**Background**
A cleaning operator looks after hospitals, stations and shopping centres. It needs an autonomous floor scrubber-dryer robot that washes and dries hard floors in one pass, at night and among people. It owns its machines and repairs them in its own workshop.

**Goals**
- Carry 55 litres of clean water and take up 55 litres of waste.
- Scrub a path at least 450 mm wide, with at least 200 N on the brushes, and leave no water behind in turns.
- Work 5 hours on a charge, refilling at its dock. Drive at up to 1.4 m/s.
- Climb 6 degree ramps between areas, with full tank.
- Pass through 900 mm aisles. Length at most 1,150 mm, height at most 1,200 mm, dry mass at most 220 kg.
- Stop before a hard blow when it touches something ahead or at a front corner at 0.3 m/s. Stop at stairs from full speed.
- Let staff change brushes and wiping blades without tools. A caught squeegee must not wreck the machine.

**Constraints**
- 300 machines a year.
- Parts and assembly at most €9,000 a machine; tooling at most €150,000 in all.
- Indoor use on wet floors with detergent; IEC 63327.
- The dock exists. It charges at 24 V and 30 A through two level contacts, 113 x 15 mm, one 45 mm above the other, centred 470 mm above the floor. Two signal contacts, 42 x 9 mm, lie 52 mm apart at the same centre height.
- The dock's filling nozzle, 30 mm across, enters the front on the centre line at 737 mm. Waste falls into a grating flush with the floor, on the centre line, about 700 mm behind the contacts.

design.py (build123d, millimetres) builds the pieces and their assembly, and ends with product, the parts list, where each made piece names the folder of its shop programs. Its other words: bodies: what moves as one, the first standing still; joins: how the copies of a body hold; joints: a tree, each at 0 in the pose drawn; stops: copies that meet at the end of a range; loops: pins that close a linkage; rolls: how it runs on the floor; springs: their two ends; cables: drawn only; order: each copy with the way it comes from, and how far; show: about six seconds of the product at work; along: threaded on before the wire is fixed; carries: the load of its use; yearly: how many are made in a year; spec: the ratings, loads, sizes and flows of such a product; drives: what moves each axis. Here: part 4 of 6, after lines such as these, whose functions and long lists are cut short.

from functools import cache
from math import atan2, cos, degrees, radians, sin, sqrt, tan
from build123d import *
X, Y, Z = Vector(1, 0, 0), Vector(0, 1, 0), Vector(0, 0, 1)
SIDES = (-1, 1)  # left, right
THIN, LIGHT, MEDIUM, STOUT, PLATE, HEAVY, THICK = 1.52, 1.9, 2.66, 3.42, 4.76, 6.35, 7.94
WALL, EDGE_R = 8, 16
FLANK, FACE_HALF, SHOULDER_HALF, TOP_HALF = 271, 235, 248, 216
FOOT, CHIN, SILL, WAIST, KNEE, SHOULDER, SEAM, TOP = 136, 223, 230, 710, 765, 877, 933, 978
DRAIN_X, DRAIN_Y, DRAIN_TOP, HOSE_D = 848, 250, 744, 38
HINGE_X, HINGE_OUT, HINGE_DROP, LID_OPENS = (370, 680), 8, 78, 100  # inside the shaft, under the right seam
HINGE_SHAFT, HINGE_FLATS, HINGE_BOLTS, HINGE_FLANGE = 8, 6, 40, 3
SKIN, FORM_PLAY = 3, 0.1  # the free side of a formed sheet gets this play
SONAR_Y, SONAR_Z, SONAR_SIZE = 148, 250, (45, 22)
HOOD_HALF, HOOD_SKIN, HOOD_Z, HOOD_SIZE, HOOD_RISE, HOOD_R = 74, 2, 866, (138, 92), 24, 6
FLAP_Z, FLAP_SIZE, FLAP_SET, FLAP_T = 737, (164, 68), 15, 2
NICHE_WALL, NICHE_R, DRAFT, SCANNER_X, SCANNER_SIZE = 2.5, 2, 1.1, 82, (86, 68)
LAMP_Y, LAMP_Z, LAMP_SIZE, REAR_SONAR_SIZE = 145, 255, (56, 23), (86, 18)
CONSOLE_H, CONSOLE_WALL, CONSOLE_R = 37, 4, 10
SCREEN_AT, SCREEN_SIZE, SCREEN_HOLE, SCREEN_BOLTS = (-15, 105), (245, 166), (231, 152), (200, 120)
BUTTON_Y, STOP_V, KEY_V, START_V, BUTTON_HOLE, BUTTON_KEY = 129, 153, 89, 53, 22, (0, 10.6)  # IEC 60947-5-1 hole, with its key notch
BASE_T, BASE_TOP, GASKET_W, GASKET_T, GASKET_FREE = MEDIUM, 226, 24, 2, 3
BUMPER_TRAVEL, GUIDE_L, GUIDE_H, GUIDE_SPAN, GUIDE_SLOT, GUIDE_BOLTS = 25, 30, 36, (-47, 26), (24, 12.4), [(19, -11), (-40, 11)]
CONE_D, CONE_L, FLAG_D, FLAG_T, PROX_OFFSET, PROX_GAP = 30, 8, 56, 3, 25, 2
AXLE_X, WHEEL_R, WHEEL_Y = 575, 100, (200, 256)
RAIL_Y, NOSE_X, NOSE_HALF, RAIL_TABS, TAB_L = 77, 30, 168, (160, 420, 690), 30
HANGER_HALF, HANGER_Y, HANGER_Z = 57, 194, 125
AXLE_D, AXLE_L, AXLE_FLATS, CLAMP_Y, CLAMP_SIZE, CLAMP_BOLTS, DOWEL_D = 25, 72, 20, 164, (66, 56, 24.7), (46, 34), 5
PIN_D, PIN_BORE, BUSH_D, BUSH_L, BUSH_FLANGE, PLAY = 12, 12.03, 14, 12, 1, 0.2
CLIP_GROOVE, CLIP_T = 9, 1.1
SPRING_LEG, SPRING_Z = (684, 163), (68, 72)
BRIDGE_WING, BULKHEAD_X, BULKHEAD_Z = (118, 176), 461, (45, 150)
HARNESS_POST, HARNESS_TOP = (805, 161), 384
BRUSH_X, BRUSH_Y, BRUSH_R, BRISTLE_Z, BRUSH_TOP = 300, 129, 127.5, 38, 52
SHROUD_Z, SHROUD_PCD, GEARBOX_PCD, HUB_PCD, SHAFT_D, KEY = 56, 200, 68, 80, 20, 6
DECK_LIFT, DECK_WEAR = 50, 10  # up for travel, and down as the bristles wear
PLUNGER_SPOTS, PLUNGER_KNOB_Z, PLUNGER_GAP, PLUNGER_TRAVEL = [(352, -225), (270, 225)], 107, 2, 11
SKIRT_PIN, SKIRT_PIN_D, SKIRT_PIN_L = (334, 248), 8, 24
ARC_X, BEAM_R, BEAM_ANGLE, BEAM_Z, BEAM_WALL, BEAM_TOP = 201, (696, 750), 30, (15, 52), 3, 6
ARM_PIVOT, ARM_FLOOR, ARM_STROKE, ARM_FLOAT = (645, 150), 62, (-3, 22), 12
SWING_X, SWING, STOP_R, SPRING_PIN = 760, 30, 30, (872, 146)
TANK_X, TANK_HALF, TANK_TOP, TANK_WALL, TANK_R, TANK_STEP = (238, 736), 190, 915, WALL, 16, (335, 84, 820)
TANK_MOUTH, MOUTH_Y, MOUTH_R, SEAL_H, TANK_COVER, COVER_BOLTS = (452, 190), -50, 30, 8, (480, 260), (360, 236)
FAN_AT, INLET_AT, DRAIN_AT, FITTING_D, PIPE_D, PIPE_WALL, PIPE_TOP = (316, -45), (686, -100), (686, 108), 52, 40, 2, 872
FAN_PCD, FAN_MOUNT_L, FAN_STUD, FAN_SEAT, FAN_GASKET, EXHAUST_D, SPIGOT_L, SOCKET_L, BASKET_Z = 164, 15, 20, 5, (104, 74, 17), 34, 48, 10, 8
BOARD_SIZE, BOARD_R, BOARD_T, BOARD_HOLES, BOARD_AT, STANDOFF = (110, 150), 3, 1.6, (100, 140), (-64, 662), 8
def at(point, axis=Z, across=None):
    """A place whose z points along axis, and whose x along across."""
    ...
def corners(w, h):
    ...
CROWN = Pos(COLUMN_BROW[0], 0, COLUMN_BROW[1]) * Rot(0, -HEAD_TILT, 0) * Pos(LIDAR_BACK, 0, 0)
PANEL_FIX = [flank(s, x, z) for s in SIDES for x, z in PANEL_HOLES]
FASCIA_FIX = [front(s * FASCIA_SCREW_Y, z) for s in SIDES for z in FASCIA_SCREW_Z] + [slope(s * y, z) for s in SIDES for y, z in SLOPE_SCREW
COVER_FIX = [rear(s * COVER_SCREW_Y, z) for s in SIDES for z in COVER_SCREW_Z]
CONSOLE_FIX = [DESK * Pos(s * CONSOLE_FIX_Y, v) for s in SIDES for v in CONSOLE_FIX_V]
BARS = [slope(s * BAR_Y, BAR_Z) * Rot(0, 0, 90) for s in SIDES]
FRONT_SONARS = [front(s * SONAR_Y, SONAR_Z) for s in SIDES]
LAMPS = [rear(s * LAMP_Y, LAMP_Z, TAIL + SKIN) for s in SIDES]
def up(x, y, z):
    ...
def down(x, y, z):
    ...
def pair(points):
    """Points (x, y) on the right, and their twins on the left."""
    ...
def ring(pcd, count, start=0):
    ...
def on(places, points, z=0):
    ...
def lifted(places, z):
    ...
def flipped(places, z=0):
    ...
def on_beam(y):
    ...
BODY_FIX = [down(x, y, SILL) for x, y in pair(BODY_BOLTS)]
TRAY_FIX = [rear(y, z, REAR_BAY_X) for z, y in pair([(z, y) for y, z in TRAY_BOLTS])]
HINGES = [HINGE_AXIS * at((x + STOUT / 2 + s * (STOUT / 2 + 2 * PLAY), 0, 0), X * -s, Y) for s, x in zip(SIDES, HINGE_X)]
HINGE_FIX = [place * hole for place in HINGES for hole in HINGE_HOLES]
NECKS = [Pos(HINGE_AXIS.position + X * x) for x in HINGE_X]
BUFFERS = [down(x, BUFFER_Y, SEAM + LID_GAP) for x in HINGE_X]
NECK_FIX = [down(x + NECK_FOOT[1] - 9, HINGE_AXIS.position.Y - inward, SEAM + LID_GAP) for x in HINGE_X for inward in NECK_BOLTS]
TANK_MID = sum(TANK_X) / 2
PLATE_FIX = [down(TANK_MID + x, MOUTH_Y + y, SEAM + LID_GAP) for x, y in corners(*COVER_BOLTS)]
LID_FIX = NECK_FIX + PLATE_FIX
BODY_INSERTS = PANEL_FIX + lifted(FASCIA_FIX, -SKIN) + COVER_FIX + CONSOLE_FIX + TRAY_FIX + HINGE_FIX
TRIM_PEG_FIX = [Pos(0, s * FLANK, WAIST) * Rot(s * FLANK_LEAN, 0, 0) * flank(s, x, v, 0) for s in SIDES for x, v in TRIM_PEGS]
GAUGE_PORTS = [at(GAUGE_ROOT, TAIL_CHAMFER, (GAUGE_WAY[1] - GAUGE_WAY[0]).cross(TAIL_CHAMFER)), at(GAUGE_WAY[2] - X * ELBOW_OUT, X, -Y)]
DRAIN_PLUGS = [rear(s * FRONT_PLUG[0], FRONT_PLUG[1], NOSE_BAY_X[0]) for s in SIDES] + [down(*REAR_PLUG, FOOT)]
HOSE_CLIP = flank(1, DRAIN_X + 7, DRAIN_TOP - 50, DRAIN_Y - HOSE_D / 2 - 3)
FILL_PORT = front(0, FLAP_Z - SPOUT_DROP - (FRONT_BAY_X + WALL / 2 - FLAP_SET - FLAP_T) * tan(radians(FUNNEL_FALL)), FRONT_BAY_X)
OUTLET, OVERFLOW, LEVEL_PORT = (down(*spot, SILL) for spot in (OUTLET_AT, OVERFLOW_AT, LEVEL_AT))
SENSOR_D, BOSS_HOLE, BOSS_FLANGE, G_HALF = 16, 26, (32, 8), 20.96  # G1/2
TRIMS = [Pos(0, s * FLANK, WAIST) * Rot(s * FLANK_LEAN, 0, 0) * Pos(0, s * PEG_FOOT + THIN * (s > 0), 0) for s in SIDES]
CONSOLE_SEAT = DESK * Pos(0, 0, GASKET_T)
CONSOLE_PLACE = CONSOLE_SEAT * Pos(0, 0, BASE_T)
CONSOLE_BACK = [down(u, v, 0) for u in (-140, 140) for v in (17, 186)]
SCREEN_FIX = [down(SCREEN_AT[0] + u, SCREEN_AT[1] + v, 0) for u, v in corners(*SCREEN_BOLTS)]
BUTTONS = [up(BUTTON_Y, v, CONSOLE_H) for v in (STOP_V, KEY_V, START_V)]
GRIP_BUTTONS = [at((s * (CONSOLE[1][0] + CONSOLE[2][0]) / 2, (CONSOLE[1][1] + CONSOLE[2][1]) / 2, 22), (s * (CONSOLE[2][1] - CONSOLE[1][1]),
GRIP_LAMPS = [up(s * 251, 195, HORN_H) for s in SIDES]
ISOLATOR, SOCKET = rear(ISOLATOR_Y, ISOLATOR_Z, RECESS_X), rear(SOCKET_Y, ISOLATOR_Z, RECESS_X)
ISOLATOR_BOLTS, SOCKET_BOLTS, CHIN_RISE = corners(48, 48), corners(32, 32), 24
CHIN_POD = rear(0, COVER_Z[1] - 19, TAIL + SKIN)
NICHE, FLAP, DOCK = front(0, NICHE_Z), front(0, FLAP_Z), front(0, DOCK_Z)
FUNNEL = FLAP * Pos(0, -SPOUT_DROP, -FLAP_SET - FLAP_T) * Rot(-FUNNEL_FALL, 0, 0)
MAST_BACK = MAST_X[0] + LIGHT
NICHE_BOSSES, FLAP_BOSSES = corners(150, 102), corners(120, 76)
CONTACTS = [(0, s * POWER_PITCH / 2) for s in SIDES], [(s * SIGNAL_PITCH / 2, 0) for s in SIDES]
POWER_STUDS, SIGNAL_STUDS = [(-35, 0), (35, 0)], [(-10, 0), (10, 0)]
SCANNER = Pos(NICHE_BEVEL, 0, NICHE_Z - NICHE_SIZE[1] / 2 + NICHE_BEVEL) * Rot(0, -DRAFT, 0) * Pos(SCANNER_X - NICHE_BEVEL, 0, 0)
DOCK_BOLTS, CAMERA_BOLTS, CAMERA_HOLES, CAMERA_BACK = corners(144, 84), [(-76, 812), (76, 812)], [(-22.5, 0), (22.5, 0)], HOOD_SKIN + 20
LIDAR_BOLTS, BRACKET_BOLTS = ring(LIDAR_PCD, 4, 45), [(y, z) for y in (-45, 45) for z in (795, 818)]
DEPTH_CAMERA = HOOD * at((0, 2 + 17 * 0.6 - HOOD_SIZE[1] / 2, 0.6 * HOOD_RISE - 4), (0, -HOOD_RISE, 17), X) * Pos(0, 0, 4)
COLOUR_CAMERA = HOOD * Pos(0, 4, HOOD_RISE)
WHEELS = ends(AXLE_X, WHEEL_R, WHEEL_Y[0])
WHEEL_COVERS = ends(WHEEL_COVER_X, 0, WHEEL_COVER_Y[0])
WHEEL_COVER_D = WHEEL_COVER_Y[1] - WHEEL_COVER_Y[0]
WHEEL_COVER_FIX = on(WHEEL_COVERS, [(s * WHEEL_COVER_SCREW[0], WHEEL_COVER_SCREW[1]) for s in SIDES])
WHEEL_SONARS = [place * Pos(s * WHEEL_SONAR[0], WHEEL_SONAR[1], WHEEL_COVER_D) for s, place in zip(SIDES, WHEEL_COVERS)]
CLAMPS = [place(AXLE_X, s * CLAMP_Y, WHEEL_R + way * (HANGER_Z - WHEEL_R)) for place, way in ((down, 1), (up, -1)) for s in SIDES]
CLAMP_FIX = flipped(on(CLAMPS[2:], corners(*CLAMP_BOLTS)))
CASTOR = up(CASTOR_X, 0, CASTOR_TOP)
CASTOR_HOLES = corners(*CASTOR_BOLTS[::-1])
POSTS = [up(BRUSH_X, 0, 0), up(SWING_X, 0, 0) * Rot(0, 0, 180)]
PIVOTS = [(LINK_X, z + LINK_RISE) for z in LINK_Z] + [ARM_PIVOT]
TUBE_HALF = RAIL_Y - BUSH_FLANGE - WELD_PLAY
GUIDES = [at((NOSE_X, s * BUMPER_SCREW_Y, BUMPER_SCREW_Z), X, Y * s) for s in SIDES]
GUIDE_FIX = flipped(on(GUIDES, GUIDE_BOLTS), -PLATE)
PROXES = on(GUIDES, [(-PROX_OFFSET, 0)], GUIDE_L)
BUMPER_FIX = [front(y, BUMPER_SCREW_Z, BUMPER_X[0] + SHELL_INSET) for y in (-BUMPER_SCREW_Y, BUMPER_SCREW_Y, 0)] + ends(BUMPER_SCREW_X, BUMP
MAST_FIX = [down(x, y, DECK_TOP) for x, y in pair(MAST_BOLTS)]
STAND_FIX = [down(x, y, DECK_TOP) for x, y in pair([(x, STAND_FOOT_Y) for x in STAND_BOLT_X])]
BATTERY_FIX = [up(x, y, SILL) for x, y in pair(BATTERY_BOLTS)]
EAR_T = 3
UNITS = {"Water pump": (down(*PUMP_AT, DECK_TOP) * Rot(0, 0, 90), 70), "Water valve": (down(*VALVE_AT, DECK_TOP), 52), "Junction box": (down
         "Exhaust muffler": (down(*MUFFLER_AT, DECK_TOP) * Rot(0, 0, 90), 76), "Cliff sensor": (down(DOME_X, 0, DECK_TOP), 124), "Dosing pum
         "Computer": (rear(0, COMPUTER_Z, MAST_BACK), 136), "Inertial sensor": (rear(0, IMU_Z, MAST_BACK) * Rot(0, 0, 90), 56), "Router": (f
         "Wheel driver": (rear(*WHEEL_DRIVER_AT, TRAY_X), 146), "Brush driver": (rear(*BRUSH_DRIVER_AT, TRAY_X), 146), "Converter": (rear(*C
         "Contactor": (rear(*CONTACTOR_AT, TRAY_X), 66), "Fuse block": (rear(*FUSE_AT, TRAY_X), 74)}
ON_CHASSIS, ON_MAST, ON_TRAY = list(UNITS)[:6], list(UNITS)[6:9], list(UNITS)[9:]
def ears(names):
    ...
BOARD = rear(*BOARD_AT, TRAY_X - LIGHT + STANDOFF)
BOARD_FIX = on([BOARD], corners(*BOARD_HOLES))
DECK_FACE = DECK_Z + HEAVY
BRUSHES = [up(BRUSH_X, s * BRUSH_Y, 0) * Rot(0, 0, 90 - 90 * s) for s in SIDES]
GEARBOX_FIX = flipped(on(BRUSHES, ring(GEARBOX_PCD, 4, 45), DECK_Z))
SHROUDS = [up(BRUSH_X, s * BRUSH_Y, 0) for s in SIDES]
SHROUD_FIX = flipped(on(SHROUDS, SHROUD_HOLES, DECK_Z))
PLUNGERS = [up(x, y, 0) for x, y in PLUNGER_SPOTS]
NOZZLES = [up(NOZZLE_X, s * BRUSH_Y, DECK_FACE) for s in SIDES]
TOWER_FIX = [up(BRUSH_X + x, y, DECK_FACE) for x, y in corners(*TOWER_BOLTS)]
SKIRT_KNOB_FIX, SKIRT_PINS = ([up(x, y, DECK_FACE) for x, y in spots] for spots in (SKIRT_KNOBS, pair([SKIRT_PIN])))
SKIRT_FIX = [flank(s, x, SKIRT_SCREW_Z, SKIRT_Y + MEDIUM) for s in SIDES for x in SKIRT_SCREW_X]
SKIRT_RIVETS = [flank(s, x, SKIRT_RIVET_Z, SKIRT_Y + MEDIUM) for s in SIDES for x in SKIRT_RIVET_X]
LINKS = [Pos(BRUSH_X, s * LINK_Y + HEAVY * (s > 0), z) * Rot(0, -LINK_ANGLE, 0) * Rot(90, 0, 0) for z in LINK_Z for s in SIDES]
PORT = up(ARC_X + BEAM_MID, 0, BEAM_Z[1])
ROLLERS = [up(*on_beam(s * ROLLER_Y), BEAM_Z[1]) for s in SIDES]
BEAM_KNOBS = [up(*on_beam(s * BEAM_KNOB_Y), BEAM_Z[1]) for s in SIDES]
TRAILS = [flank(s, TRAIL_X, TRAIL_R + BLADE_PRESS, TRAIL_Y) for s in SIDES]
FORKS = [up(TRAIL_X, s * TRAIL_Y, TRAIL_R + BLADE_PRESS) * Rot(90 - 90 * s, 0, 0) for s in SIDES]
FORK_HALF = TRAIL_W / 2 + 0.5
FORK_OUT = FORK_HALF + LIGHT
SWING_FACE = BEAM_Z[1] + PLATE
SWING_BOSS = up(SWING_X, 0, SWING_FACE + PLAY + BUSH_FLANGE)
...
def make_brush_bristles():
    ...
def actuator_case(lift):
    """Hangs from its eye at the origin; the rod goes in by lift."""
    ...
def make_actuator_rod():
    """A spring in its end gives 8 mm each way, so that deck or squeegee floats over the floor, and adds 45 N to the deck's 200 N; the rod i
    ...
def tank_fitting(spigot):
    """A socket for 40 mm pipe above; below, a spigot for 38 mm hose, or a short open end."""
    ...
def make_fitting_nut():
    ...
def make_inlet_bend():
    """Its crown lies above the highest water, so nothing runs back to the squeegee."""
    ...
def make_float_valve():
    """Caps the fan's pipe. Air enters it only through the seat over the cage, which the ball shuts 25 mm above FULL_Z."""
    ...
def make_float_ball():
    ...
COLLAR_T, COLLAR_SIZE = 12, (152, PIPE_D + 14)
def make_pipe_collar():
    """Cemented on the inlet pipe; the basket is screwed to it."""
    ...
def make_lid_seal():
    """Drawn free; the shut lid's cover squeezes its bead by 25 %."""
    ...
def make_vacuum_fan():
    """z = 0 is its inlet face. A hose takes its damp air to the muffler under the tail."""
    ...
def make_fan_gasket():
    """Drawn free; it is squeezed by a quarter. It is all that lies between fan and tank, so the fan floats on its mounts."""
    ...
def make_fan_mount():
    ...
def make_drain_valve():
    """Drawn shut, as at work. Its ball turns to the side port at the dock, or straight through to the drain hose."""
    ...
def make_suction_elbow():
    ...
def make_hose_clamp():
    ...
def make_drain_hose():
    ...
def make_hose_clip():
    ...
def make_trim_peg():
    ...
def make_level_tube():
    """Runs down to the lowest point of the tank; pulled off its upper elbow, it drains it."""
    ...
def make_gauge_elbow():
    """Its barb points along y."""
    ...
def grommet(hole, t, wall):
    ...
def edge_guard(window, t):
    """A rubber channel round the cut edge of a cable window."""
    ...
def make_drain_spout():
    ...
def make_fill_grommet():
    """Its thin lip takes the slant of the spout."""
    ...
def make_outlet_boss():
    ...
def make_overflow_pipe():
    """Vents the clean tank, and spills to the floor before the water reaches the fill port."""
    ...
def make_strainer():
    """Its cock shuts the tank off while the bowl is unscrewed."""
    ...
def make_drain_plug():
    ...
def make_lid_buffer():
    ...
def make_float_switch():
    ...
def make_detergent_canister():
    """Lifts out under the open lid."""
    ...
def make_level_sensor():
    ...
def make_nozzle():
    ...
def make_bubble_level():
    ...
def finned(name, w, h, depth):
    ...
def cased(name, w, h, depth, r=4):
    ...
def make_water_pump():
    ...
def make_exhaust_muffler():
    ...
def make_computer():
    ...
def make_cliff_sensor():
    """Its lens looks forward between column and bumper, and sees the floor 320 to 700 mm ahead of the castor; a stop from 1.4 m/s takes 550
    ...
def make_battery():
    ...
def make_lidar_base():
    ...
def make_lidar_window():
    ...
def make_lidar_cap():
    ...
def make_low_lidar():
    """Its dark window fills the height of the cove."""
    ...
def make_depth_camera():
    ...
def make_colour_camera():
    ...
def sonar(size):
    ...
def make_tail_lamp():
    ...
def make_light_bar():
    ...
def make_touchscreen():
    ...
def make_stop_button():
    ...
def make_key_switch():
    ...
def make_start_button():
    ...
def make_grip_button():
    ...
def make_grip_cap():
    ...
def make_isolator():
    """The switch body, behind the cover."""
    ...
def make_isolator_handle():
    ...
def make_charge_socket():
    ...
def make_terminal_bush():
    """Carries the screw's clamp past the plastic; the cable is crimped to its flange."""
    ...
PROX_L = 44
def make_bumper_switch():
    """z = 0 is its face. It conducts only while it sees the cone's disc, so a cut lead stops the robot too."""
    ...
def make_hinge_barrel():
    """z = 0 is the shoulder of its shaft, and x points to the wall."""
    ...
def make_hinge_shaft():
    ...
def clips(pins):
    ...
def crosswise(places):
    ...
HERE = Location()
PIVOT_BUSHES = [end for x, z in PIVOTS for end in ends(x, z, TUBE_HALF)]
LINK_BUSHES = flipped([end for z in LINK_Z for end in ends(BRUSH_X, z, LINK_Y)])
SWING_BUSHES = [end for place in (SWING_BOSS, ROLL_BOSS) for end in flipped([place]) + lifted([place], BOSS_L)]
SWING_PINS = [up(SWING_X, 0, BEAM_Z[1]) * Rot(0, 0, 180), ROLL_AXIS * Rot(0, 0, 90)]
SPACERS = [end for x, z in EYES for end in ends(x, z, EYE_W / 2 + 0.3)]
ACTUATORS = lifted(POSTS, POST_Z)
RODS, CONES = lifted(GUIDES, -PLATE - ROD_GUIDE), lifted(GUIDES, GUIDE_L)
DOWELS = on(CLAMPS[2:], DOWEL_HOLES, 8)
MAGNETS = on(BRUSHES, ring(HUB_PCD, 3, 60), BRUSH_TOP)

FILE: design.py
TRAIL_FIX, TRAIL_NUTS = lifted(TRAILS, FORK_OUT), flipped(TRAILS, -FORK_OUT)
POWER_CONTACTS, SIGNAL_CONTACTS = (on([DOCK], spots, -SKIN) for spots in CONTACTS)
TERMINAL_BUSHES, SIGNAL_FIX = flipped(on(POWER_CONTACTS, POWER_STUDS), -DOCK_T), flipped(on(SIGNAL_CONTACTS, SIGNAL_STUDS), -DOCK_T)
POWER_FIX = lifted(TERMINAL_BUSHES, TERMINAL_FLANGE)
COLUMN_FIX = flipped(on([NICHE], NICHE_BOSSES), -MAST_BACK)
FUNNEL_FIX = flipped(on([FLAP], FLAP_BOSSES), -FLAP_SET - FLAP_T - 3)
LIDAR = CROWN * Pos(0, 0, HOOD_SKIN + FORM_PLAY)
LIDAR_FIX = flipped(on([CROWN], LIDAR_BOLTS), -SKIN - MEDIUM)
BRACKET_FIX = lifted(BRACKET_SEATS, MEDIUM)
SCANNER_FIX = flipped(on([SCANNER], SCANNER_BOLTS), -NICHE_WALL)
SWITCH_FIX = on([ISOLATOR], ISOLATOR_BOLTS) + on([SOCKET], SOCKET_BOLTS)
BUTTON_NUTS = [CONSOLE_PLACE * q for q in flipped(BUTTONS, -CONSOLE_WALL)]
BASE_FIX, SCREEN_SCREWS = ([CONSOLE_PLACE * q for q in lifted(places, BASE_T)] for places in (CONSOLE_BACK, SCREEN_FIX))
BEAM_STUDS, ROLLER_BOLTS = flipped(BEAM_KNOBS, -BEAM_TOP - CORE_H), flipped(ROLLERS, -BEAM_TOP)
CANISTER_PLACE = up(HINGE_X[0] + 16, TANK_STEP[1] + 6, TANK_STEP[2])
PLATE_SPACERS, NECK_SCREWS = lifted(PLATE_FIX, NUT_FLANGE), lifted(NECK_FIX, NUT_FLANGE + STOUT)
PLATE_SCREWS = lifted(PLATE_SPACERS, COVER_SPACER[2] + STOUT)
DOCK_FIX, CAMERA_FIX = on([DOCK], DOCK_BOLTS, -SKIN - (DOCK_SINK[1] - 2.24 * 4) / 2), flipped(on([CAMERA_SEAT], CAMERA_HOLES), -THIN)
CAMERA_NUT = flipped([COLOUR_CAMERA], -HOOD_SKIN - 0.1)[0]
FAN_FIX = flipped(FAN_MOUNTS, -FAN_MOUNT_L - EAR_T)

if __name__ == "__main__":
    m5, long_m5, m4, m6, clip, long_bush = button_screw(5, 10), button_screw(5, 20), cap_screw(4, 8), cap_screw(6, 10), e_clip(CLIP_GROOVE, 18.5, CLIP_T), bush(BUSH_L)

    def copies(piece, places):
        return [place * piece for place in places]

    assembly = Compound(children=[
        HERE * make_base_plate(),  # Base plate-1
        *copies(make_rail(), [Pos(0, -RAIL_Y - HEAVY, 0), Pos(0, RAIL_Y, 0)]),  # Rail
        HERE * make_nose_plate(),  # Nose plate-1
        CASTOR * make_castor_bridge(),  # Castor bridge-1
        *copies(make_bulkhead(), [Pos(BULKHEAD_X + MEDIUM * (s < 0), 0, 0) * Rot(0, 0, 90 - 90 * s) for s in SIDES]),  # Bulkhead
        *copies(make_axle_hanger(), [up(AXLE_X, s * CLAMP_Y, HANGER_Z) * Rot(0, 0, 90 - 90 * s) for s in SIDES]),  # Axle hanger
        *copies(make_actuator_post(), POSTS),  # Actuator post
        *copies(make_spring_leg(), [up(SPRING_LEG[0], s * SPRING_LEG[1], 0) for s in SIDES]),  # Spring leg
        *copies(make_harness_post(), [up(x, y, 0) for x, y in pair([HARNESS_POST])]),  # Harness post
        *copies(make_pivot_boss(), [SWING_BOSS, ROLL_BOSS]),  # Pivot boss
        *copies(make_axle_clamp(), CLAMPS),  # Axle clamp
        *copies(dowel(DOWEL_D, 50), DOWELS),  # Clamp pin
        *copies(cap_screw(8, 60), CLAMP_FIX),  # Clamp screw, thread lock
        *copies(make_hub_stator(), WHEELS),  # Hub motor stator
        *copies(make_hub_rotor(), WHEELS),  # Hub motor rotor
        *copies(make_tyre(), WHEELS),  # Tyre
        CASTOR * make_castor_plate(),  # Castor plate-1
        CASTOR * make_castor_fork(),  # Castor fork-1
        CASTOR * CASTOR_AXLE * make_castor_wheel(),  # Castor wheel-1
        *copies(cap_screw(8, 20), flipped(on([CASTOR], CASTOR_HOLES), -4)),  # Castor screw
        *copies(lock_nut(8), on([CASTOR], CASTOR_HOLES, HEAVY)),  # Castor nut
        HERE * make_bumper_shell(),  # Bumper shell-1
        HERE * make_bumper_carrier(),  # Bumper carrier-1
        *copies(clinch_nut(5), CARRIER_NUTS),  # Carrier nut
        *copies(make_bumper_rod(), RODS),  # Bumper rod
        *copies(make_bumper_spring(), RODS),  # Bumper spring
        *copies(button_screw(5, 16), BUMPER_FIX[:2]),  # Rod screw
        *copies(m5, BUMPER_FIX[2:]),  # Bumper screw
        *copies(make_bumper_guide(), GUIDES),  # Bumper guide
        *copies(cap_screw(5, 25), GUIDE_FIX),  # Guide screw
        *copies(make_bumper_cone(), CONES),  # Bumper cone
        *copies(cap_screw(5, 25), lifted(CONES, PROX_GAP + FLAG_T)),  # Cone screw, thread lock
        *copies(make_bumper_switch(), PROXES),  # Bumper switch
        *copies(nut(12, 17, 4), flipped(PROXES, -GUIDE_L - PLATE)),  # Bumper switch nut
        HERE * make_deck_plate(),  # Deck plate-1
        HERE * make_deck_tower(),  # Deck tower-1
        *copies(m6, lifted(TOWER_FIX, STOUT)),  # Tower screw, thread lock
        *copies(make_lift_link(), LINKS),  # Lift link
        *copies(make_pivot_tube(), lifted(crosswise(PIVOTS), -TUBE_HALF)),  # Pivot tube
        *copies(long_bush, PIVOT_BUSHES),  # Pivot bush
        *copies(bush(6), LINK_BUSHES),  # Link bush
        *copies(make_rail_pin(), crosswise(RAIL_PINS[1])),  # Rail pin
        *copies(make_link_pin(), crosswise(LINK_PINS[1])),  # Link pin
        *copies(make_eye_pin(), crosswise(EYE_PINS[1])),  # Eye pin
        *copies(clip, clips(RAIL_PINS)),  # Rail pin clip
        *copies(clip, clips(LINK_PINS)),  # Link pin clip
        *copies(clip, clips(EYE_PINS)),  # Eye pin clip
        *copies(make_eye_spacer(), SPACERS),  # Eye spacer
        ACTUATORS[0] * actuator_case(DECK_LIFT),  # Actuator case-1
        ACTUATORS[0] * make_actuator_rod(),  # Actuator rod-1
        ACTUATORS[1] * actuator_case(ARM_STROKE[1]),  # Short actuator case-1
        ACTUATORS[1] * make_actuator_rod(),  # Short actuator rod-1
        *copies(make_brush_gearbox(), BRUSHES),  # Brush gearbox
        *copies(make_brush_motor(), BRUSHES),  # Brush motor
        *copies(make_brush_shaft(), BRUSHES),  # Brush shaft
        *copies(cap_screw(6, 16), GEARBOX_FIX),  # Gearbox screw, thread lock
        *copies(make_brush_shroud(), SHROUDS),  # Brush shroud
        *copies(button_screw(4, 8), lifted(SHROUD_FIX, SKIN)),  # Shroud screw
        *copies(make_brush_hub(), lifted(BRUSHES, BRUSH_TOP)),  # Brush hub
        *copies(make_magnet(), MAGNETS),  # Hub magnet
        *copies(spacer(26, 8.4, 4), flipped(BRUSHES, BRUSH_TOP)),  # Hub washer
        *copies(button_screw(8, 20), flipped(BRUSHES, BRUSH_TOP - 4)),  # Hub screw, thread lock
        *copies(make_brush_driver_plate(), BRUSHES),  # Brush centre
        *copies(make_brush_back(), BRUSHES),  # Brush back
        *copies(make_brush_bristles(), BRUSHES),  # Brush bristles
        *copies(long_bush, lifted(PLUNGERS, DECK_FACE)),  # Plunger bush
        *copies(make_release_pin(), PLUNGERS),  # Release pin
        *copies(make_release_stop(), lifted(PLUNGERS, DECK_FACE + BUSH_FLANGE)),  # Release stop
        *copies(make_plunger_spring(), lifted(PLUNGERS, DECK_FACE + BUSH_FLANGE)),  # Plunger spring
        *copies(make_yellow_knob(), lifted(PLUNGERS, PLUNGER_KNOB_Z)),  # Release knob
        *copies(make_nozzle(), NOZZLES),  # Water nozzle
        HERE * make_left_skirt_carrier(),  # Left skirt carrier-1
        HERE * make_right_skirt_carrier(),  # Right skirt carrier-1
        *copies(clinch_nut(6), SKIRT_NUTS),  # Skirt nut
        HERE * make_left_skirt_plate(),  # Left skirt plate-1
        HERE * make_right_skirt_plate(),  # Right skirt plate-1
        HERE * make_left_skirt(),  # Left skirt-1
        HERE * make_right_skirt(),  # Right skirt-1
        *copies(make_skirt_strip(), lifted(SKIRT_RIVETS[1::3], -RIVET_GRIP)),  # Skirt strip
        *copies(make_rivet(), SKIRT_RIVETS),  # Skirt rivet
        *copies(button_screw(6, 10), SKIRT_FIX),  # Skirt screw
        *copies(star_knob(28, 6, 9), lifted(SKIRT_KNOB_FIX, MEDIUM)),  # Skirt knob

        *copies(dowel(SKIRT_PIN_D, SKIRT_PIN_L), lifted(SKIRT_PINS, -HEAVY)),  # Skirt pin
        HERE * make_squeegee_arm(),  # Squeegee arm-1
        *copies(long_bush, SWING_BUSHES),  # Swing bush
        HERE * make_swing_plate(),  # Swing plate-1
        HERE * make_beam_plate(),  # Beam plate-1
        ROLL_AXIS * make_roll_lug(),  # Roll lug-1
        *copies(make_swing_pin(), SWING_PINS),  # Swing pin
        *copies(clip, lifted(SWING_PINS, SWING_CLIP)),  # Swing clip
        up(SWING_X + STOP_R, 0, SWING_FACE) * cap_screw(8, 16),  # Swing stop screw-1
        down(SWING_X + STOP_R, 0, BEAM_Z[1]) * lock_nut(8),  # Swing stop nut-1
        *copies(make_spring_anchor(), SPRING_PINS),  # Spring anchor
        *copies(lock_nut(6), flipped(SPRING_PINS, -PLATE)),  # Anchor nut
        *copies(make_centring_spring(), [at(a, b - a) for a, b in SPRING_ENDS]),  # Centring spring
        HERE * make_squeegee_beam(),  # Squeegee beam-1
        HERE * make_blade_clamp(),  # Blade clamp-1
        HERE * make_front_blade(),  # Front blade-1
        HERE * make_rear_blade(),  # Rear blade-1
        *copies(make_blade_peg(), BLADE_PEGS),  # Blade peg
        BEAM_ENDS[0] * make_left_end_cap(),  # Left end cap-1
        BEAM_ENDS[1] * make_right_end_cap(),  # Right end cap-1
        PORT * make_suction_port(),  # Suction port-1
        PORT * make_suction_elbow(),  # Suction elbow-1
        PORT * make_hose_clamp(),  # Elbow clamp-1
        up(*on_beam(231), BEAM_Z[1]) * make_bubble_level(),  # Bubble level-1
        *copies(hex_screw(8, 55, 13, 5.3), BEAM_STUDS),  # Knob screw
        *copies(star_knob(34, 8, 0), lifted(BEAM_KNOBS, PLATE)),  # Squeegee knob
        ROLLER_BOLTS[0] * hex_screw(8, 45, 13, 5.3),  # Long roller screw-1
        ROLLER_BOLTS[1] * hex_screw(8, 40, 13, 5.3),  # Roller screw-1
        *copies(make_roller_sleeve(), ROLLERS),  # Roller sleeve
        *copies(make_end_roller(), lifted(ROLLERS, SLEEVE_FOOT + 0.3)),  # End roller
        *copies(spacer(16, 8.4, 1.6), lifted(ROLLERS, SLEEVE_H)),  # Roller washer
        ROLLERS[0] * Pos(0, 0, SLEEVE_H + 1.6) * nut(8, 13, 6.8),  # Stud nut-1
        *copies(nut(8, 13, 6.4, 16), lifted(ROLLERS[:1], SLEEVE_H + 8.4) + lifted(ROLLERS[1:], SLEEVE_H + 1.6)),  # Roller nut
        *copies(make_trail_fork(), FORKS),  # Trail fork
        *copies(make_trail_wheel(), TRAILS),  # Trailing wheel
        *copies(make_trail_sleeve(), lifted(TRAILS, -FORK_HALF)),  # Trail sleeve
        *copies(hex_screw(6, 35, 10, 4), TRAIL_FIX),  # Trail screw
        *copies(lock_nut(6), TRAIL_NUTS),  # Trail nut
        *copies(grommet(GROMMET_HOLE, HEAVY, 6), [up(x, y, SILL) for x, y in pair([WHEEL_LEAD_HOLE])]),  # Lead grommet
        up(*DRAIN_HOLE, SILL) * grommet(HOSE_HOLE, HEAVY, 4),  # Hose grommet-1
        *copies(grommet(PROX_LEAD_HOLE, PLATE, 3), PROX_LEADS),  # Nose grommet
        up(*NOSE_HOLE, SILL) * edge_guard(NOSE_WINDOW, HEAVY),  # Nose edge guard-1
        up(*DOCK_DRAIN_HOLE, SILL) * make_drain_spout(),  # Drain spout-1
        HERE * make_battery(),  # Battery-1
        *copies(m6, lifted(BATTERY_FIX, EAR_T)),  # Battery screw, thread lock
        UNITS["Water pump"][0] * make_water_pump(),  # Water pump-1
        UNITS["Water valve"][0] * cased("Water valve", 34, 36, 52),  # Water valve-1
        UNITS["Junction box"][0] * cased("Junction box", 30, 112, 30),  # Junction box-1
        UNITS["Exhaust muffler"][0] * make_exhaust_muffler(),  # Exhaust muffler-1
        UNITS["Cliff sensor"][0] * make_cliff_sensor(),  # Cliff sensor-1
        UNITS["Dosing pump"][0] * cased("Dosing pump", 44, 44, 56, 18),  # Dosing pump-1
        *copies(m4, lifted(ears(ON_CHASSIS[:5]), EAR_T)),  # Under unit screw
        *copies(m4, lifted(ears(ON_CHASSIS[5:]), EAR_T)),  # Rear unit screw
        HERE * make_tank_stand(),  # Tank stand-1
        *copies(make_stand_leg(), [Pos(STAND_MID, 0, 0) * Rot(0, 0, 90 - 90 * s) for s in SIDES]),  # Stand leg
        *copies(clinch_nut(6), STAND_NUTS),  # Stand nut
        *copies(cap_screw(6, 14), STAND_FIX),  # Stand screw
        HERE * make_recovery_tank(),  # Recovery tank-1
        *copies(insert(5), TANK_INSERTS),  # Tank insert
        *copies(long_m5, lifted(TANK_FIX, MEDIUM)),  # Tank screw
        *copies(tank_fitting(True), FITTINGS[:2]),  # Tank fitting
        FITTINGS[2] * tank_fitting(False),  # Fan fitting-1
        *copies(make_fitting_nut(), FITTINGS),  # Fitting nut
        *copies(make_standpipe(), [up(*p, PIPE_FOOT) for p in (INLET_AT, FAN_AT)]),  # Standpipe
        up(*INLET_AT, BASKET_Z - COLLAR_T) * make_pipe_collar(),  # Pipe collar-1
        up(*INLET_AT, BASKET_Z) * make_debris_basket(),  # Debris basket-1
        up(*INLET_AT, BASKET_Z + BASKET_T) * Pos(BASKET_KNOB) * star_knob(28, 6, 9),  # Basket knob-1
        up(*INLET_AT, PIPE_TOP) * make_inlet_bend(),  # Inlet bend-1
        up(*FAN_AT, PIPE_TOP) * make_float_valve(),  # Float valve-1
        up(*FAN_AT, PIPE_TOP) * make_float_ball(),  # Float ball-1
        MOUTH * make_lid_seal(),  # Lid seal-1
        CANISTER_PLACE * make_detergent_canister(),  # Detergent canister-1
        FITTINGS[1] * make_drain_valve(),  # Drain valve-1
        FLOAT_PORT * make_float_switch(),  # Float switch-1
        FAN * make_vacuum_fan(),  # Vacuum fan-1
        FAN * Pos(0, 0, (FAN_SEAT + FAN_MOUNT_L + MEDIUM - FAN_GASKET[2]) / 2) * make_fan_gasket(),  # Fan gasket-1
        *copies(make_fan_mount(), FAN_MOUNTS),  # Fan mount
        *copies(m5, FAN_FIX),  # Fan screw, thread lock
        HERE * make_tank_body(),  # Tank body-1
        *copies(insert(5), BODY_INSERTS),  # Body insert
        *copies(insert(8), BODY_FIX),  # Foot insert
        *copies(cap_screw(8, 25), lifted(BODY_FIX, HEAVY)),  # Body screw
        *copies(make_side_panel(), [Pos(0, -FLANK - THIN, 0), Pos(0, FLANK, 0)]),  # Side panel
        *copies(long_m5, lifted(PANEL_FIX, THIN)),  # Panel screw
        *copies(make_side_trim(), TRIMS),  # Side trim
        *copies(make_trim_peg(), TRIM_PEG_FIX),  # Trim peg
        FILL_PORT * make_fill_grommet(),  # Fill grommet-1
        LEVEL_PORT * make_level_sensor(),  # Level sensor-1
        OUTLET * make_outlet_boss(),  # Outlet boss-1
        OUTLET * make_strainer(),  # Strainer-1
        OVERFLOW * make_overflow_pipe(),  # Overflow pipe-1
        *copies(make_drain_plug(), DRAIN_PLUGS),  # Drain plug
        *copies(make_gauge_elbow(), GAUGE_PORTS),  # Gauge elbow
        HERE * make_level_tube(),  # Level tube-1
        HOSE_CLIP * make_hose_clip(),  # Hose clip-1
        up(DRAIN_X, DRAIN_Y, 0) * make_drain_hose(),  # Drain hose-1
        HERE * make_lid(),  # Lid-1
        *copies(make_rivet_nut(), LID_FIX),  # Lid nut
        *copies(make_lid_buffer(), BUFFERS),  # Lid buffer
        *copies(make_gooseneck(), NECKS),  # Gooseneck
        *copies(make_hinge_barrel(), HINGES),  # Hinge barrel
        *copies(make_hinge_shaft(), HINGES),  # Hinge shaft
        *copies(long_m5, lifted(HINGE_FIX, HINGE_FLANGE)),  # Hinge screw
        *copies(button_screw(5, 12), NECK_SCREWS),  # Lid screw
        up(TANK_MID, MOUTH_Y, PLATE_SCREWS[0].position.Z) * make_tank_cover(),  # Tank cover-1
        *copies(button_screw(5, 25), PLATE_SCREWS),  # Tank cover screw
        HERE * make_fascia(),  # Fascia-1
        *copies(long_m5, FASCIA_FIX),  # Fascia screw
        *copies(make_light_bar(), BARS),  # Light bar
        *copies(sonar(SONAR_SIZE), FRONT_SONARS + WHEEL_SONARS),  # Sonar
        HERE * make_column(),  # Column-1
        HERE * make_camera_hood(),  # Camera hood-1
        DEPTH_CAMERA * make_depth_camera(),  # Depth camera-1
        COLOUR_CAMERA * make_colour_camera(),  # Colour camera-1
        CAMERA_NUT * nut(18, 22, 4),  # Camera nut-1
        HERE * make_camera_bracket(),  # Camera bracket-1
        *copies(button_screw(3, 6), CAMERA_FIX),  # Camera screw
        *copies(button_screw(4, 8), lifted(CAMERA_SEATS, THIN)),  # Camera bracket screw
        LIDAR * make_lidar_base(),  # Lidar base-1
        LIDAR * make_lidar_window(),  # Lidar window-1
        LIDAR * make_lidar_cap(),  # Lidar cap-1
        HERE * make_lidar_bracket(),  # Lidar bracket-1
        *copies(cap_screw(4, 16), LIDAR_FIX),  # Lidar screw
        *copies(m4, BRACKET_FIX),  # Bracket screw
        NICHE * make_scanner_niche(),  # Scanner niche-1
        SCANNER * make_low_lidar(),  # Low lidar-1
        *copies(button_screw(4, 8), SCANNER_FIX),  # Low lidar screw
        FLAP * make_flap_bezel(),  # Flap bezel-1
        FLAP * Pos(0, 0, -FLAP_SET - FLAP_T) * make_fill_flap(),  # Fill flap-1
        FUNNEL * make_fill_funnel(),  # Fill funnel-1
        *copies(tapping_screw(13), FUNNEL_FIX),  # Funnel screw
        DOCK * make_contact_plate(),  # Contact plate-1
        *copies(make_dock_spacer(), DOCK_SEATS),  # Dock spacer
        *copies(countersunk_screw(4, 30), DOCK_FIX),  # Dock screw
        *copies(make_power_contact(), POWER_CONTACTS),  # Power contact
        *copies(make_signal_contact(), SIGNAL_CONTACTS),  # Signal contact
        *copies(make_terminal_bush(), TERMINAL_BUSHES),  # Terminal bush
        *copies(button_screw(4, 12), POWER_FIX),  # Power terminal screw
        *copies(button_screw(3, 8), SIGNAL_FIX),  # Signal terminal screw
        HERE * make_mast(),  # Mast-1
        HERE * make_mast_foot(),  # Mast foot-1
        *copies(clinch_nut(4), MAST_NUTS),  # Mast nut
        ROUTER_LEAD * edge_guard(MAST_WINDOW, LIGHT),  # Mast edge guard-1
        *copies(tapping_screw(13), COLUMN_FIX),  # Column screw
        *copies(cap_screw(6, 14), MAST_FIX),  # Mast screw
        UNITS["Computer"][0] * make_computer(),  # Computer-1
        UNITS["Inertial sensor"][0] * cased("Inertial sensor", 36, 40, 20),  # Inertial sensor-1
        UNITS["Router"][0] * cased("Router", 80, 144, 19),  # Router-1
        *copies(m4, lifted(ears(ON_MAST), EAR_T)),  # Mast unit screw
        HERE * make_electrics_tray(),  # Electrics tray-1
        *copies(clinch_nut(4), TRAY_NUTS),  # Tray nut
        *copies(long_m5, lifted(TRAY_FIX, LIGHT)),  # Tray screw
        UNITS["Wheel driver"][0] * finned("Wheel driver", 97, 130, 36),  # Wheel driver-1
        UNITS["Brush driver"][0] * finned("Brush driver", 97, 130, 36),  # Brush driver-1
        UNITS["Converter"][0] * finned("Converter", 64, 70, 32),  # Converter-1
        UNITS["Contactor"][0] * cased("Contactor", 50, 50, 52, 22),  # Contactor-1
        UNITS["Fuse block"][0] * cased("Fuse block", 56, 58, 30),  # Fuse block-1
        *copies(m4, lifted(ears(ON_TRAY), EAR_T)),  # Tray unit screw
        BOARD * make_control_board(),  # Control board-1
        *copies(spacer(4.2, 3, STANDOFF), lifted(BOARD_FIX, -STANDOFF)),  # Board standoff
        *copies(cap_screw(3, 6), lifted(BOARD_FIX, BOARD_T)),  # Board screw
        HERE * make_rear_cover(),  # Rear cover-1
        *copies(long_m5, lifted(COVER_FIX, SKIN)),  # Cover screw
        *copies(make_tail_lamp(), LAMPS),  # Tail lamp
        CHIN_POD * make_chin_pod(),  # Chin pod-1
        CHIN_POD * Pos(0, 2, CHIN_RISE) * sonar(REAR_SONAR_SIZE),  # Rear sonar-1
        ISOLATOR * make_isolator(),  # Isolator-1
        ISOLATOR * make_isolator_handle(),  # Isolator handle-1
        SOCKET * make_charge_socket(),  # Charge socket-1
        *copies(button_screw(4, 8), SWITCH_FIX),  # Switch screw
        CONSOLE_SEAT * Pos(0, 0, -GASKET_FREE) * make_console_gasket(),  # Console gasket-1
        CONSOLE_SEAT * make_console_base(),  # Console base-1
        CONSOLE_PLACE * make_console(),  # Console-1
        *copies(insert(5, CONSOLE_WALL), [CONSOLE_PLACE * q for q in CONSOLE_BACK]),  # Console insert
        *copies(button_screw(5, 16), BASE_FIX),  # Console back screw
        *copies(long_m5, lifted(CONSOLE_FIX, GASKET_T + BASE_T)),  # Console screw
        CONSOLE_PLACE * up(*SCREEN_AT, CONSOLE_H) * make_touchscreen(),  # Touchscreen-1
        *copies(button_screw(4, 8), SCREEN_SCREWS),  # Screen screw
        CONSOLE_PLACE * BUTTONS[0] * make_stop_button(),  # Emergency stop button-1
        CONSOLE_PLACE * BUTTONS[1] * make_key_switch(),  # Key switch-1
        CONSOLE_PLACE * BUTTONS[2] * make_start_button(),  # Start button-1
        *copies(nut(BUTTON_HOLE, 26, 5), BUTTON_NUTS),  # Button nut
        *copies(make_grip_button(), [CONSOLE_PLACE * q for q in GRIP_BUTTONS]),  # Grip button
        *copies(make_grip_cap(), [CONSOLE_PLACE * q for q in GRIP_LAMPS]),  # Grip cap
        WHEEL_COVERS[0] * make_left_wheel_cover(),  # Left wheel cover-1
        WHEEL_COVERS[1] * make_right_wheel_cover(),  # Right wheel cover-1
        *copies(make_cover_spacer(), WHEEL_COVER_FIX + PLATE_SPACERS),  # Cover spacer
        *copies(long_m5, lifted(WHEEL_COVER_FIX, WHEEL_COVER_D)),  # Wheel cover screw
    ])


# ---------------------------------------------------------------- product
def each(name, *numbers):
    """Copies by their numbers; each("Pin", 1, 4) gives Pin-1 to Pin-4."""
    first, last = (numbers or (1,))[0], (numbers or (1,))[-1]
    return [f"{name}-{k}" for k in range(first, last + 1)]


def one(*names):
    return [name if name[-1].isdigit() else name + "-1" for name in names]


def put(names, way, travel):
    way = Plane(way).z_dir if isinstance(way, Location) else Vector(way)
    return {"put": one(*names) if isinstance(names, (list, tuple)) else one(names), "from": [round(v, 5) for v in way], "travel": travel}


def led(names, *moves):
    """A way in of several straight moves, from the place outward."""
    return {"put": one(*names), "path": [list(move) for move in moves]}


def fit(name, places, travel, first=1, axis=Z):
    """Steps that put copies in along an axis of their places, those of one direction together."""
    ways = {}
    for k, place in enumerate(places, first):
        ways.setdefault(tuple(round(v, 5) + 0 for v in (place * Pos(axis)).position - place.position), []).append(f"{name}-{k}")
    return [put(names, way, travel) for way, names in ways.items()]


def group(name, first, steps, way, travel=None):
    """Pieces that are put together aside, and then go in as one; without a travel, way is a list of moves."""
    return [{"group": name, "steps": [{"put": one(*first)}] + steps}, {**(put([], way, travel) if travel else led([], *way)), "put": ["@" + name]}]


def joined(names, to, how):
    to = to if isinstance(to, list) else [to] * len(names)
    return [[a, b, how] for a, b in zip(one(*names), one(*to))]


def made(material, finish, *names, **more):
    return {name: {"folder": name.lower().replace(" ", "_"), "material": material, "finish": finish, **more} for name in names}


def standard(size, *names, finish="stainless steel", **more):
    return {name: {"bought": size, "finish": finish, **more} for name in names}


def unit(name, what, finish, grams, *threads, **more):
    return {name: {"bought": what, "finish": finish, "grams": grams, **({"threads": list(threads)} if threads else {}), **more}}


def thread(d, span, point=(0, 0), male=False, pitch=None):
    return {"male": male, "d": d, "pitch": pitch or {3: 0.5, 4: 0.7, 5: 0.8, 6: 1, 8: 1.25}[d], "from": [*point, span[0]], "to": [*point, span[1]]}


def hinge(name, on_body, moves, point, axis, **more):
    return {"name": name, "type": "hinge", "on": on_body, "moves": moves, "at": list(point), "axis": list(axis), **more}


def slide(name, on_body, moves, point, axis, travel, **more):
    return {**hinge(name, on_body, moves, point, axis, range=travel, **more), "type": "slide"}


GREY, BLACK, PAINT = "#3b3c3f plastic", "#17181a plastic", "#1b1b1d paint"
HUB_MOTOR = "hub servo motor 8 inch 24 V 300 W with encoder and 25 N m spring brake"
GEARMOTOR = "brushless geared motor 24 V 250 W, 220 rpm at the output, with Hall sensors"
ACTUATOR, SHORT_ACTUATOR = (f"linear actuator 24 V 1000 N, {stroke} mm stroke, self-locking, with sprung rod end, potentiometer and end switches" for stroke in (DECK_LIFT + DECK_WEAR, ARM_STROKE[1] - ARM_STROKE[0]))
FLOAT_UNIT, SEALED_NUT = "ball float shut-off with screen cage for 40 mm pipe", "watertight closed-end knurled rivet nut, countersunk, with EPDM under-head seal"
CASTOR_UNIT, BRUSH, LIDAR_UNIT = "twin-wheel swivel castor 75 mm, 150 kg", "disc brush 255 mm, polypropylene", "3D lidar 16 lines 150 m, 12 V 8 W"
HINGE, ISOLATOR_UNIT, PROX = "flanged barrel torque hinge 4 N m, with flatted 8 mm shaft", "rotary battery isolator 100 A", "inductive safety switch M12 24 V, PNP, range 4 mm, sealed, with angled lead"
CLAMP_SCREW, TOWER_SCREW, GEARBOX_SCREW, HUB_SCREW, BATTERY_SCREW, FAN_SCREW, CONE_SCREW = (f"{name} screw, thread lock" for name in ("Clamp", "Tower", "Gearbox", "Hub", "Battery", "Fan", "Cone"))
LONG_BUSH = dict(finish="#d9c98a plastic", material="acetal (POM)", grams=1)

PIECES = {
    **made("HDPE", GREY, "Tank body", "Lid", "Recovery tank"), **made("HDPE", BLACK, "Console"),
    **made("ABS", BLACK, "Fascia", "Column", "Bumper shell", "Brush shroud", "Camera hood", "Scanner niche", "Fill funnel"), **made("ABS", "#26272a plastic", "Rear cover", "Left wheel cover", "Right wheel cover"),

    **made("PA12", BLACK, "Flap bezel", "Chin pod"), **made("PC-ABS V0", BLACK, "Contact plate"),
    **made("aluminium 5052-H32", "aluminium", "Side panel", "Side trim", "Trail fork", "Tank cover", "Camera bracket"),
    **made("aluminium 6061-T6", "aluminium", "Axle clamp", "Brush hub", "Suction port", "Left end cap", "Right end cap"), **made("aluminium 6063-T6", "aluminium", "Squeegee beam", "Blade clamp"),
    **made("mild steel S235", PAINT, "Base plate", "Rail", "Nose plate", "Castor bridge", "Bulkhead", "Axle hanger", "Actuator post", "Spring leg", "Harness post", "Pivot boss", "Pivot tube", "Lift link", "Bumper carrier",
           "Deck plate", "Deck tower", "Left skirt carrier", "Right skirt carrier", "Left skirt plate", "Right skirt plate", "Squeegee arm", "Swing plate", "Beam plate", "Roll lug",
           "Tank stand", "Stand leg", "Mast", "Mast foot", "Lidar bracket", "Electrics tray", "Console base"),
    **made("stainless steel 420", "stainless steel", "Rail pin", "Link pin", "Eye pin"), **made("stainless steel 420", "blackened steel", "Bumper cone"),
    **made("stainless steel 304", "stainless steel", "Swing pin", "Trail sleeve", "Blade peg", "Release pin", "Bumper rod", "Roller sleeve", "Skirt strip", "Debris basket", "Gooseneck",
           "Bumper spring", "Plunger spring", "Centring spring"),
    **made("acetal (POM)", BLACK, "Eye spacer", "Cover spacer", "Dock spacer", "Release stop", "Bumper guide"), **made("PVC", "grey plastic", "Standpipe", "Pipe collar"),
    **made("rubber NR", "#8c1f1f rubber", "Left skirt", "Right skirt", "Front blade", "Rear blade"), **made("rubber EPDM", "black rubber", "Fill flap"),
    **made("copper", "nickel", "Power contact", "Signal contact"), **made("FR4", "green", "Control board"),
    **standard("ISO7380 M5x10", "Bumper screw", FAN_SCREW), **standard("ISO7380 M5x12", "Lid screw"), **standard("ISO7380 M5x20", "Panel screw", "Tank screw", "Hinge screw", "Tray screw", "Console screw", "Wheel cover screw"),
    **standard("ISO7380 M5x20", "Fascia screw", "Cover screw", finish="blackened steel"), **standard("ISO10642 M4x30", "Dock screw"), **standard("ISO7380 M3x6", "Camera screw"),
    **standard("ISO7380 M5x16", "Rod screw", "Console back screw"), **standard("ISO7380 M5x25", "Tank cover screw"), **standard("ISO7380 M6x10", "Skirt screw"), **standard("ISO7380 M8x20", HUB_SCREW),
    **standard("ISO7380 M4x8", "Shroud screw", "Low lidar screw", "Switch screw", "Screen screw", "Camera bracket screw"), **standard("ISO7380 M4x12", "Power terminal screw"), **standard("ISO7380 M3x8", "Signal terminal screw"),
    **standard("ISO4762 M3x6", "Board screw"), **standard("ISO4762 M4x8", "Under unit screw", "Rear unit screw", "Mast unit screw", "Tray unit screw", "Bracket screw"), **standard("ISO4762 M4x16", "Lidar screw"),
    **standard("ISO4762 M6x10", TOWER_SCREW, BATTERY_SCREW), **standard("ISO4762 M6x14", "Stand screw", "Mast screw"), **standard("ISO4762 M6x16", GEARBOX_SCREW),
    **standard("ISO4762 M8x16", "Swing stop screw"), **standard("ISO4762 M8x25", "Body screw"), **standard("ISO4762 M8x20", "Castor screw"), **standard("ISO4017 M8x55", "Knob screw"),
    **standard("ISO7040 M8", "Castor nut", "Swing stop nut"), **standard("ISO7040 M6", "Anchor nut", "Trail nut"), **standard("ISO4017 M6x35", "Trail screw"), **standard("ISO4762 M5x25", "Guide screw", CONE_SCREW),
    **standard(f"ISO2338 {DOWEL_D}x50", "Clamp pin"), **standard(f"ISO2338 {SKIRT_PIN_D}x{SKIRT_PIN_L}", "Skirt pin"), **standard("ISO4032 M8", "Stud nut"),
    **standard("CLINCH M4", "Mast nut", "Tray nut"), **standard("CLINCH M5", "Carrier nut"), **standard("CLINCH M6", "Skirt nut", "Stand nut"),
    **standard("ISO4017 M8x40", "Roller screw"), **standard("ISO4017 M8x45", "Long roller screw"), **standard("ISO4762 M8x60", CLAMP_SCREW), **standard("TAPPING 3.5x13", "Funnel screw", "Column screw"),
    **standard("DIN6799 9", "Rail pin clip", "Link pin clip", "Eye pin clip", "Swing clip"),
    **standard("ISO7089 M8", "Roller washer"), **standard("DIN1587 M8", "Roller nut"), **standard("thick clamping washer 8.4 x 26 x 4", "Hub washer", grams=15), **standard(f"RIVET 4x{RIVET_GRIP:g}", "Skirt rivet"),
    **standard("STANDOFF M3x8", "Board standoff"), **standard("MAGNET 10x5", "Hub magnet", finish="nickel"),
    **standard("flanged polymer bush 12 x 14 x 12", "Pivot bush", "Swing bush", "Plunger bush", **LONG_BUSH), **standard("flanged polymer bush 12 x 14 x 6", "Link bush", **LONG_BUSH),
    **standard(f"{SEALED_NUT}, M5, grip {WALL}", "Body insert", "Tank insert", finish="stainless steel", grams=4, threads=[thread(5, insert_thread(5, WALL))], set=True),
    **unit("Foot insert", f"{SEALED_NUT}, M8, grip {WALL}", "stainless steel", 11, thread(8, insert_thread(8, WALL)), set=True),
    **unit("Console insert", f"{SEALED_NUT}, M5, grip {CONSOLE_WALL}", "stainless steel", 3, thread(5, insert_thread(5, CONSOLE_WALL)), set=True),
    **unit("Lid nut", "closed-end knurled rivet nut M5", "stainless steel", 3, thread(5, (NUT_FLANGE, -11)), set=True), **unit("Terminal bush", "flanged terminal bush 7 x 4.3 with crimp lug", "brass", 4),
    **unit("Hub motor stator", HUB_MOTOR, "steel", 4200), **unit("Hub motor rotor", HUB_MOTOR, "#8f9194 paint", 2300), **unit("Tyre", HUB_MOTOR, "#2c2c2e rubber", 450, material="TPU"),
    **unit("Castor plate", CASTOR_UNIT, "zinc steel", 350), **unit("Castor fork", CASTOR_UNIT, PAINT, 400), **unit("Castor wheel", CASTOR_UNIT, BLACK, 320),
    **unit("Brush gearbox", GEARMOTOR, PAINT, 1500, *[thread(6, (DECK_FACE, DECK_FACE + 14), p) for p in ring(GEARBOX_PCD, 4, 45)]), **unit("Brush motor", GEARMOTOR, "aluminium", 3100),
    **unit("Brush shaft", GEARMOTOR, "steel", 250, thread(8, (BRUSH_TOP + 1, BRUSH_TOP + 17))),
    **unit("Brush centre", BRUSH, "zinc steel", 140, material="mild steel S235"), **unit("Brush back", BRUSH, BLACK, 480, material="PP"), **unit("Brush bristles", BRUSH, "#232324 plastic", 300, material="PP"),
    **unit("Actuator case", ACTUATOR, "aluminium", 950), **unit("Actuator rod", ACTUATOR, "aluminium", 180),
    **unit("Short actuator case", SHORT_ACTUATOR, "aluminium", 950), **unit("Short actuator rod", SHORT_ACTUATOR, "aluminium", 180),
    **unit("Release knob", "tapered knob 26 mm, M8", "#d1a93a plastic", 14, thread(8, (0, 17))), **standard("star knob 28 mm with M6 stud", "Skirt knob", "Basket knob", finish=BLACK, grams=14, threads=[thread(6, (0, -9), male=True)]),
    **unit("Squeegee knob", "star knob 34 mm, M8", BLACK, 18, thread(8, (0, 17))), **unit("Spring anchor", "spring anchor stud M6", "stainless steel", 8, thread(6, (0, -13), male=True)),
    **unit("End roller", "polyurethane buffer wheel 91 x 20", "#9b9da0 plastic", 130, material="TPU"), **unit("Trailing wheel", "polyurethane wheel 50 x 22", "#9b9da0 plastic", 50, material="TPU"),
    **unit("Bubble level", "bull's-eye level 17 mm", "#d8cf7a plastic", 2, material="acrylic"),
    **unit("Water nozzle", "hose elbow M10x1 for 9 mm tube", "brass", 20, thread(10, (0, -22), male=True, pitch=1)),
    **unit("Suction elbow", "hose elbow 38 mm", "black rubber", 80, material="rubber EPDM"), **unit("Elbow clamp", "worm-drive hose clip 32-50", "stainless steel", 20),
    **unit("Battery", "LiFePO4 battery 24 V 120 Ah with management board, cell protection, thermistors, CAN and a switched charge port fused 40 A", "#27406b paint", 28000),
    **unit("Water pump", "diaphragm pump 24 V 15 W, 1.4 l/min, with two outlets", BLACK, 550), **unit("Water valve", "solenoid valve 24 V 5 W with dosing inlet", BLACK, 180),
    **unit("Dosing pump", "peristaltic dosing pump 24 V 4 W", "white plastic", 200), **unit("Detergent canister", "flat canister 2 l with suction cap", BLACK, 160, material="HDPE"),
    **unit("Junction box", "sealed junction box with 12 keyed sockets", BLACK, 180), **unit("Exhaust muffler", "foam-lined muffler for 34 mm hose", BLACK, 120, material="PP"),
    **unit("Cliff sensor", "multi-zone time-of-flight floor sensor 45 x 20 degrees, 12 V 2 W", BLACK, 150),
    **unit("Strainer", "strainer elbow G1/2, 70 mesh, with shut-off cock, screw-off bowl and EPDM seal", "white plastic", 60, thread(G_HALF, (BOSS_FLANGE[1], BOSS_FLANGE[1] - 13), male=True, pitch=1.814)),
    **unit("Outlet boss", "spin-weld boss G1/2", GREY, 6, thread(G_HALF, (BOSS_FLANGE[1], -WALL), pitch=1.814), material="HDPE"), **unit("Overflow pipe", "spin-weld standpipe 24 mm, cut to length", GREY, 65, material="HDPE"),
    **unit("Drain plug", "push-in drain plug 12 mm with EPDM seal", BLACK, 3, material="PP"), **unit("Float switch", "push-in reed float switch 24 V, opens on rising, with EPDM seal", "white plastic", 40, material="PP"),
    **unit("Level sensor", "push-in pressure level sensor 5 V with EPDM seal", BLACK, 30),
    **unit("Tank fitting", "tank connector 40 mm with hose spigot and EPDM seal", "grey plastic", 70, thread(FITTING_D, (0, -23), male=True, pitch=2), material="PVC"),
    **unit("Fan fitting", "short tank connector 40 mm with EPDM seal", "grey plastic", 45, thread(FITTING_D, (0, -13), male=True, pitch=2), material="PVC"),
    **unit("Fitting nut", "back nut M52x2", "grey plastic", 20, thread(FITTING_D, (0, -10), pitch=2), material="PVC"),
    **unit("Inlet bend", "swept bend for 40 mm pipe", "grey plastic", 110, material="PVC"),
    **unit("Float valve", FLOAT_UNIT, "white plastic", 170, material="PVC"), **unit("Float ball", FLOAT_UNIT, "white plastic", 20, material="PP"),
    **unit("Lid seal", "push-on sponge edge seal, joined to a ring", "black rubber", 120, material="foam"), **unit("Fan gasket", "self-adhesive sponge ring 104 x 74 x 17", "black rubber", 10, material="foam"),
    **unit("Console gasket", "self-adhesive EPDM sponge strip 3 mm, cut to shape", "black rubber", 6, material="foam"), **unit("Lid buffer", "push-in buffer 12 x 3", "black rubber", 1, material="rubber EPDM"),
    **unit("Vacuum fan", "brushless bypass vacuum fan 24 V 400 W, 11 kPa, with speed-controlled driver", "zinc steel", 2300),
    **unit("Fan mount", "rubber bobbin mount 20 x 15, M5 male and female", "black rubber", 25, thread(5, (0, FAN_STUD), male=True), thread(5, (-FAN_MOUNT_L, 9 - FAN_MOUNT_L))),
    **unit("Drain valve", "motorised three-way ball valve 24 V 5 W, shut in the middle, with hand lever", "grey plastic", 480, material="PVC"),
    **unit("Lead grommet", "open grommet 24 x 12", "black rubber", 4, material="rubber EPDM"), **unit("Hose grommet", "open grommet 40 x 32", "black rubber", 7, material="rubber EPDM"),
    **unit("Nose grommet", "open grommet 16 x 10", "black rubber", 2, material="rubber EPDM"), **unit("Drain spout", "snap-in hose spout 24 mm", "grey plastic", 15, material="PP"),
    **standard("push-on edge channel, cut to length", "Nose edge guard", "Mast edge guard", finish="black rubber", material="rubber EPDM"),
    **unit("Fill grommet", "lip grommet 48 for 36 mm pipe", "black rubber", 8, material="rubber EPDM"), **unit("Gauge elbow", "push-in hose elbow 12 mm with EPDM seal", BLACK, 10),
    **unit("Level tube", "clear PVC hose 16 x 12", "clear", 60, material="PVC", flexible=True), **unit("Hose clip", "push-in hose clip 38 mm", BLACK, 9), **unit("Trim peg", "bonded push-in peg 8 mm with EPDM seal", BLACK, 2, material="PA6"),
    **unit("Drain hose", "ribbed drain hose 38 mm with cuff and cap", BLACK, 260, material="TPE"),
    **unit("Hinge barrel", HINGE, "zinc steel", 40), **unit("Hinge shaft", HINGE, "steel", 11),
    **unit("Light bar", "snap-in LED light bar 12 V 2 W", "#45d8d4 plastic", 35, material="PC"), **unit("Tail lamp", "oval LED lamp 24 V 1 W", "white plastic", 20, material="PC"),
    **unit("Sonar", "ultrasonic range module 12 V 0.3 W", "#2b2c2f plastic", 20, material="ABS"), **unit("Rear sonar", "wide ultrasonic range module 5 V 0.3 W", "#2b2c2f plastic", 30, material="ABS"),
    **unit("Depth camera", "stereo depth camera USB 5 V 3 W", BLACK, 75, *[thread(3, (-CAMERA_BACK, 6 - CAMERA_BACK), p) for p in CAMERA_HOLES]),
    **unit("Colour camera", "wide-angle panel camera M18x1, USB 5 V 1 W", BLACK, 25, thread(18, (0, -12), male=True, pitch=1)), **unit("Camera nut", "panel nut M18x1", "nickel", 4, thread(18, (0, 4), pitch=1)),
    **unit("Lidar base", LIDAR_UNIT, "aluminium", 400, *[thread(4, (0, 10), p) for p in LIDAR_BOLTS]), **unit("Lidar window", LIDAR_UNIT, "#0c0c0e plastic", 380), **unit("Lidar cap", LIDAR_UNIT, "aluminium", 70),
    **unit("Low lidar", "2D lidar 25 m, 12 V 3 W", BLACK, 300, *[thread(4, (0, 9), p) for p in SCANNER_BOLTS]),
    **unit("Bumper switch", PROX, "nickel", 45, thread(12, (0, -PROX_L), male=True, pitch=1)), **unit("Bumper switch nut", "thin nut M12x1", "nickel", 4, thread(12, (0, 4), pitch=1)),
    **unit("Computer", "fanless AI computer 32 TOPS 12 V 35 W", "#34363a paint", 1500), **unit("Inertial sensor", "six-axis inertial sensor 5 V 0.5 W", "#b3261e paint", 60),
    **unit("Router", "Ethernet switch with Wi-Fi and 4G modem 12 V 5 W", BLACK, 220),
    **unit("Wheel driver", "dual servo driver 24 V 2 x 30 A with CAN, safe torque off and brake outputs", PAINT, 550), **unit("Brush driver", "dual brushless driver 24 V 2 x 30 A with CAN and safe torque off", PAINT, 550),
    **unit("Converter", "DC-DC converter 24 V to 12 V 10 A", "aluminium", 300), **unit("Contactor", "contactor 24 V 100 A with precharge and mirror contact", BLACK, 350), **unit("Fuse block", "three-way fuse block: main 100 A, fan 25 A, control 15 A", BLACK, 160),
    **unit("Isolator", ISOLATOR_UNIT, BLACK, 220, *[thread(4, (-SKIN, -SKIN - 10), p) for p in ISOLATOR_BOLTS]), **unit("Isolator handle", ISOLATOR_UNIT, "#b3201c plastic", 30),
    **unit("Charge socket", "charging socket 24 V 50 A with cap", BLACK, 70, *[thread(4, (-SKIN, -SKIN - 6), p) for p in SOCKET_BOLTS]),
    **unit("Touchscreen", "touchscreen 10.1 inch 12 V 8 W", "#08090b plastic", 900, *[thread(4, (-CONSOLE_H, 10 - CONSOLE_H), p) for p in corners(*SCREEN_BOLTS)]),
    **unit("Emergency stop button", "mushroom emergency stop 22 mm, two NC contacts 24 V 5 A", "#d42027 plastic", 45, thread(BUTTON_HOLE, (0, -14), male=True, pitch=1)),
    **unit("Key switch", "key switch 22 mm 24 V 5 A", "chrome", 50, thread(BUTTON_HOLE, (0, -14), male=True, pitch=1)),
    **unit("Start button", "lit push button 22 mm, two NO contacts 24 V", "chrome", 35, thread(BUTTON_HOLE, (0, -14), male=True, pitch=1)),
    **unit("Button nut", "panel nut M22x1", "nickel", 6, thread(BUTTON_HOLE, (0, 5), pitch=1)),
    **unit("Grip button", "push-in drive button 16 mm 24 V", BLACK, 12), **unit("Grip cap", "push-in cap 8 mm", "chrome", 1),
}

HANDS, LIFTS = ("left", "right"), {"deck": "Actuator", "squeegee": "Short actuator"}
BODIES = {
    "frame": ["Base plate-1"],
    **{f"{hand} wheel": one(f"Hub motor rotor-{k}", f"Tyre-{k}") for k, hand in enumerate(HANDS, 1)},
    "castor fork": ["Castor fork-1"], "castor wheel": ["Castor wheel-1"],
    "bumper": one("Bumper shell", "Bumper carrier") + each("Bumper rod", 1, 2) + each("Rod screw", 1, 2) + each("Bumper screw", 1, 3) + each("Carrier nut", 1, 3) + each("Bumper cone", 1, 2) + each(CONE_SCREW, 1, 2),
    **{f"{which} links": each("Lift link", 2 * k - 1, 2 * k) + each("Pivot tube", k) + each("Pivot bush", 2 * k - 1, 2 * k) + each("Link bush", 2 * k - 1, 2 * k) for k, which in enumerate(("lower", "upper"), 1)},
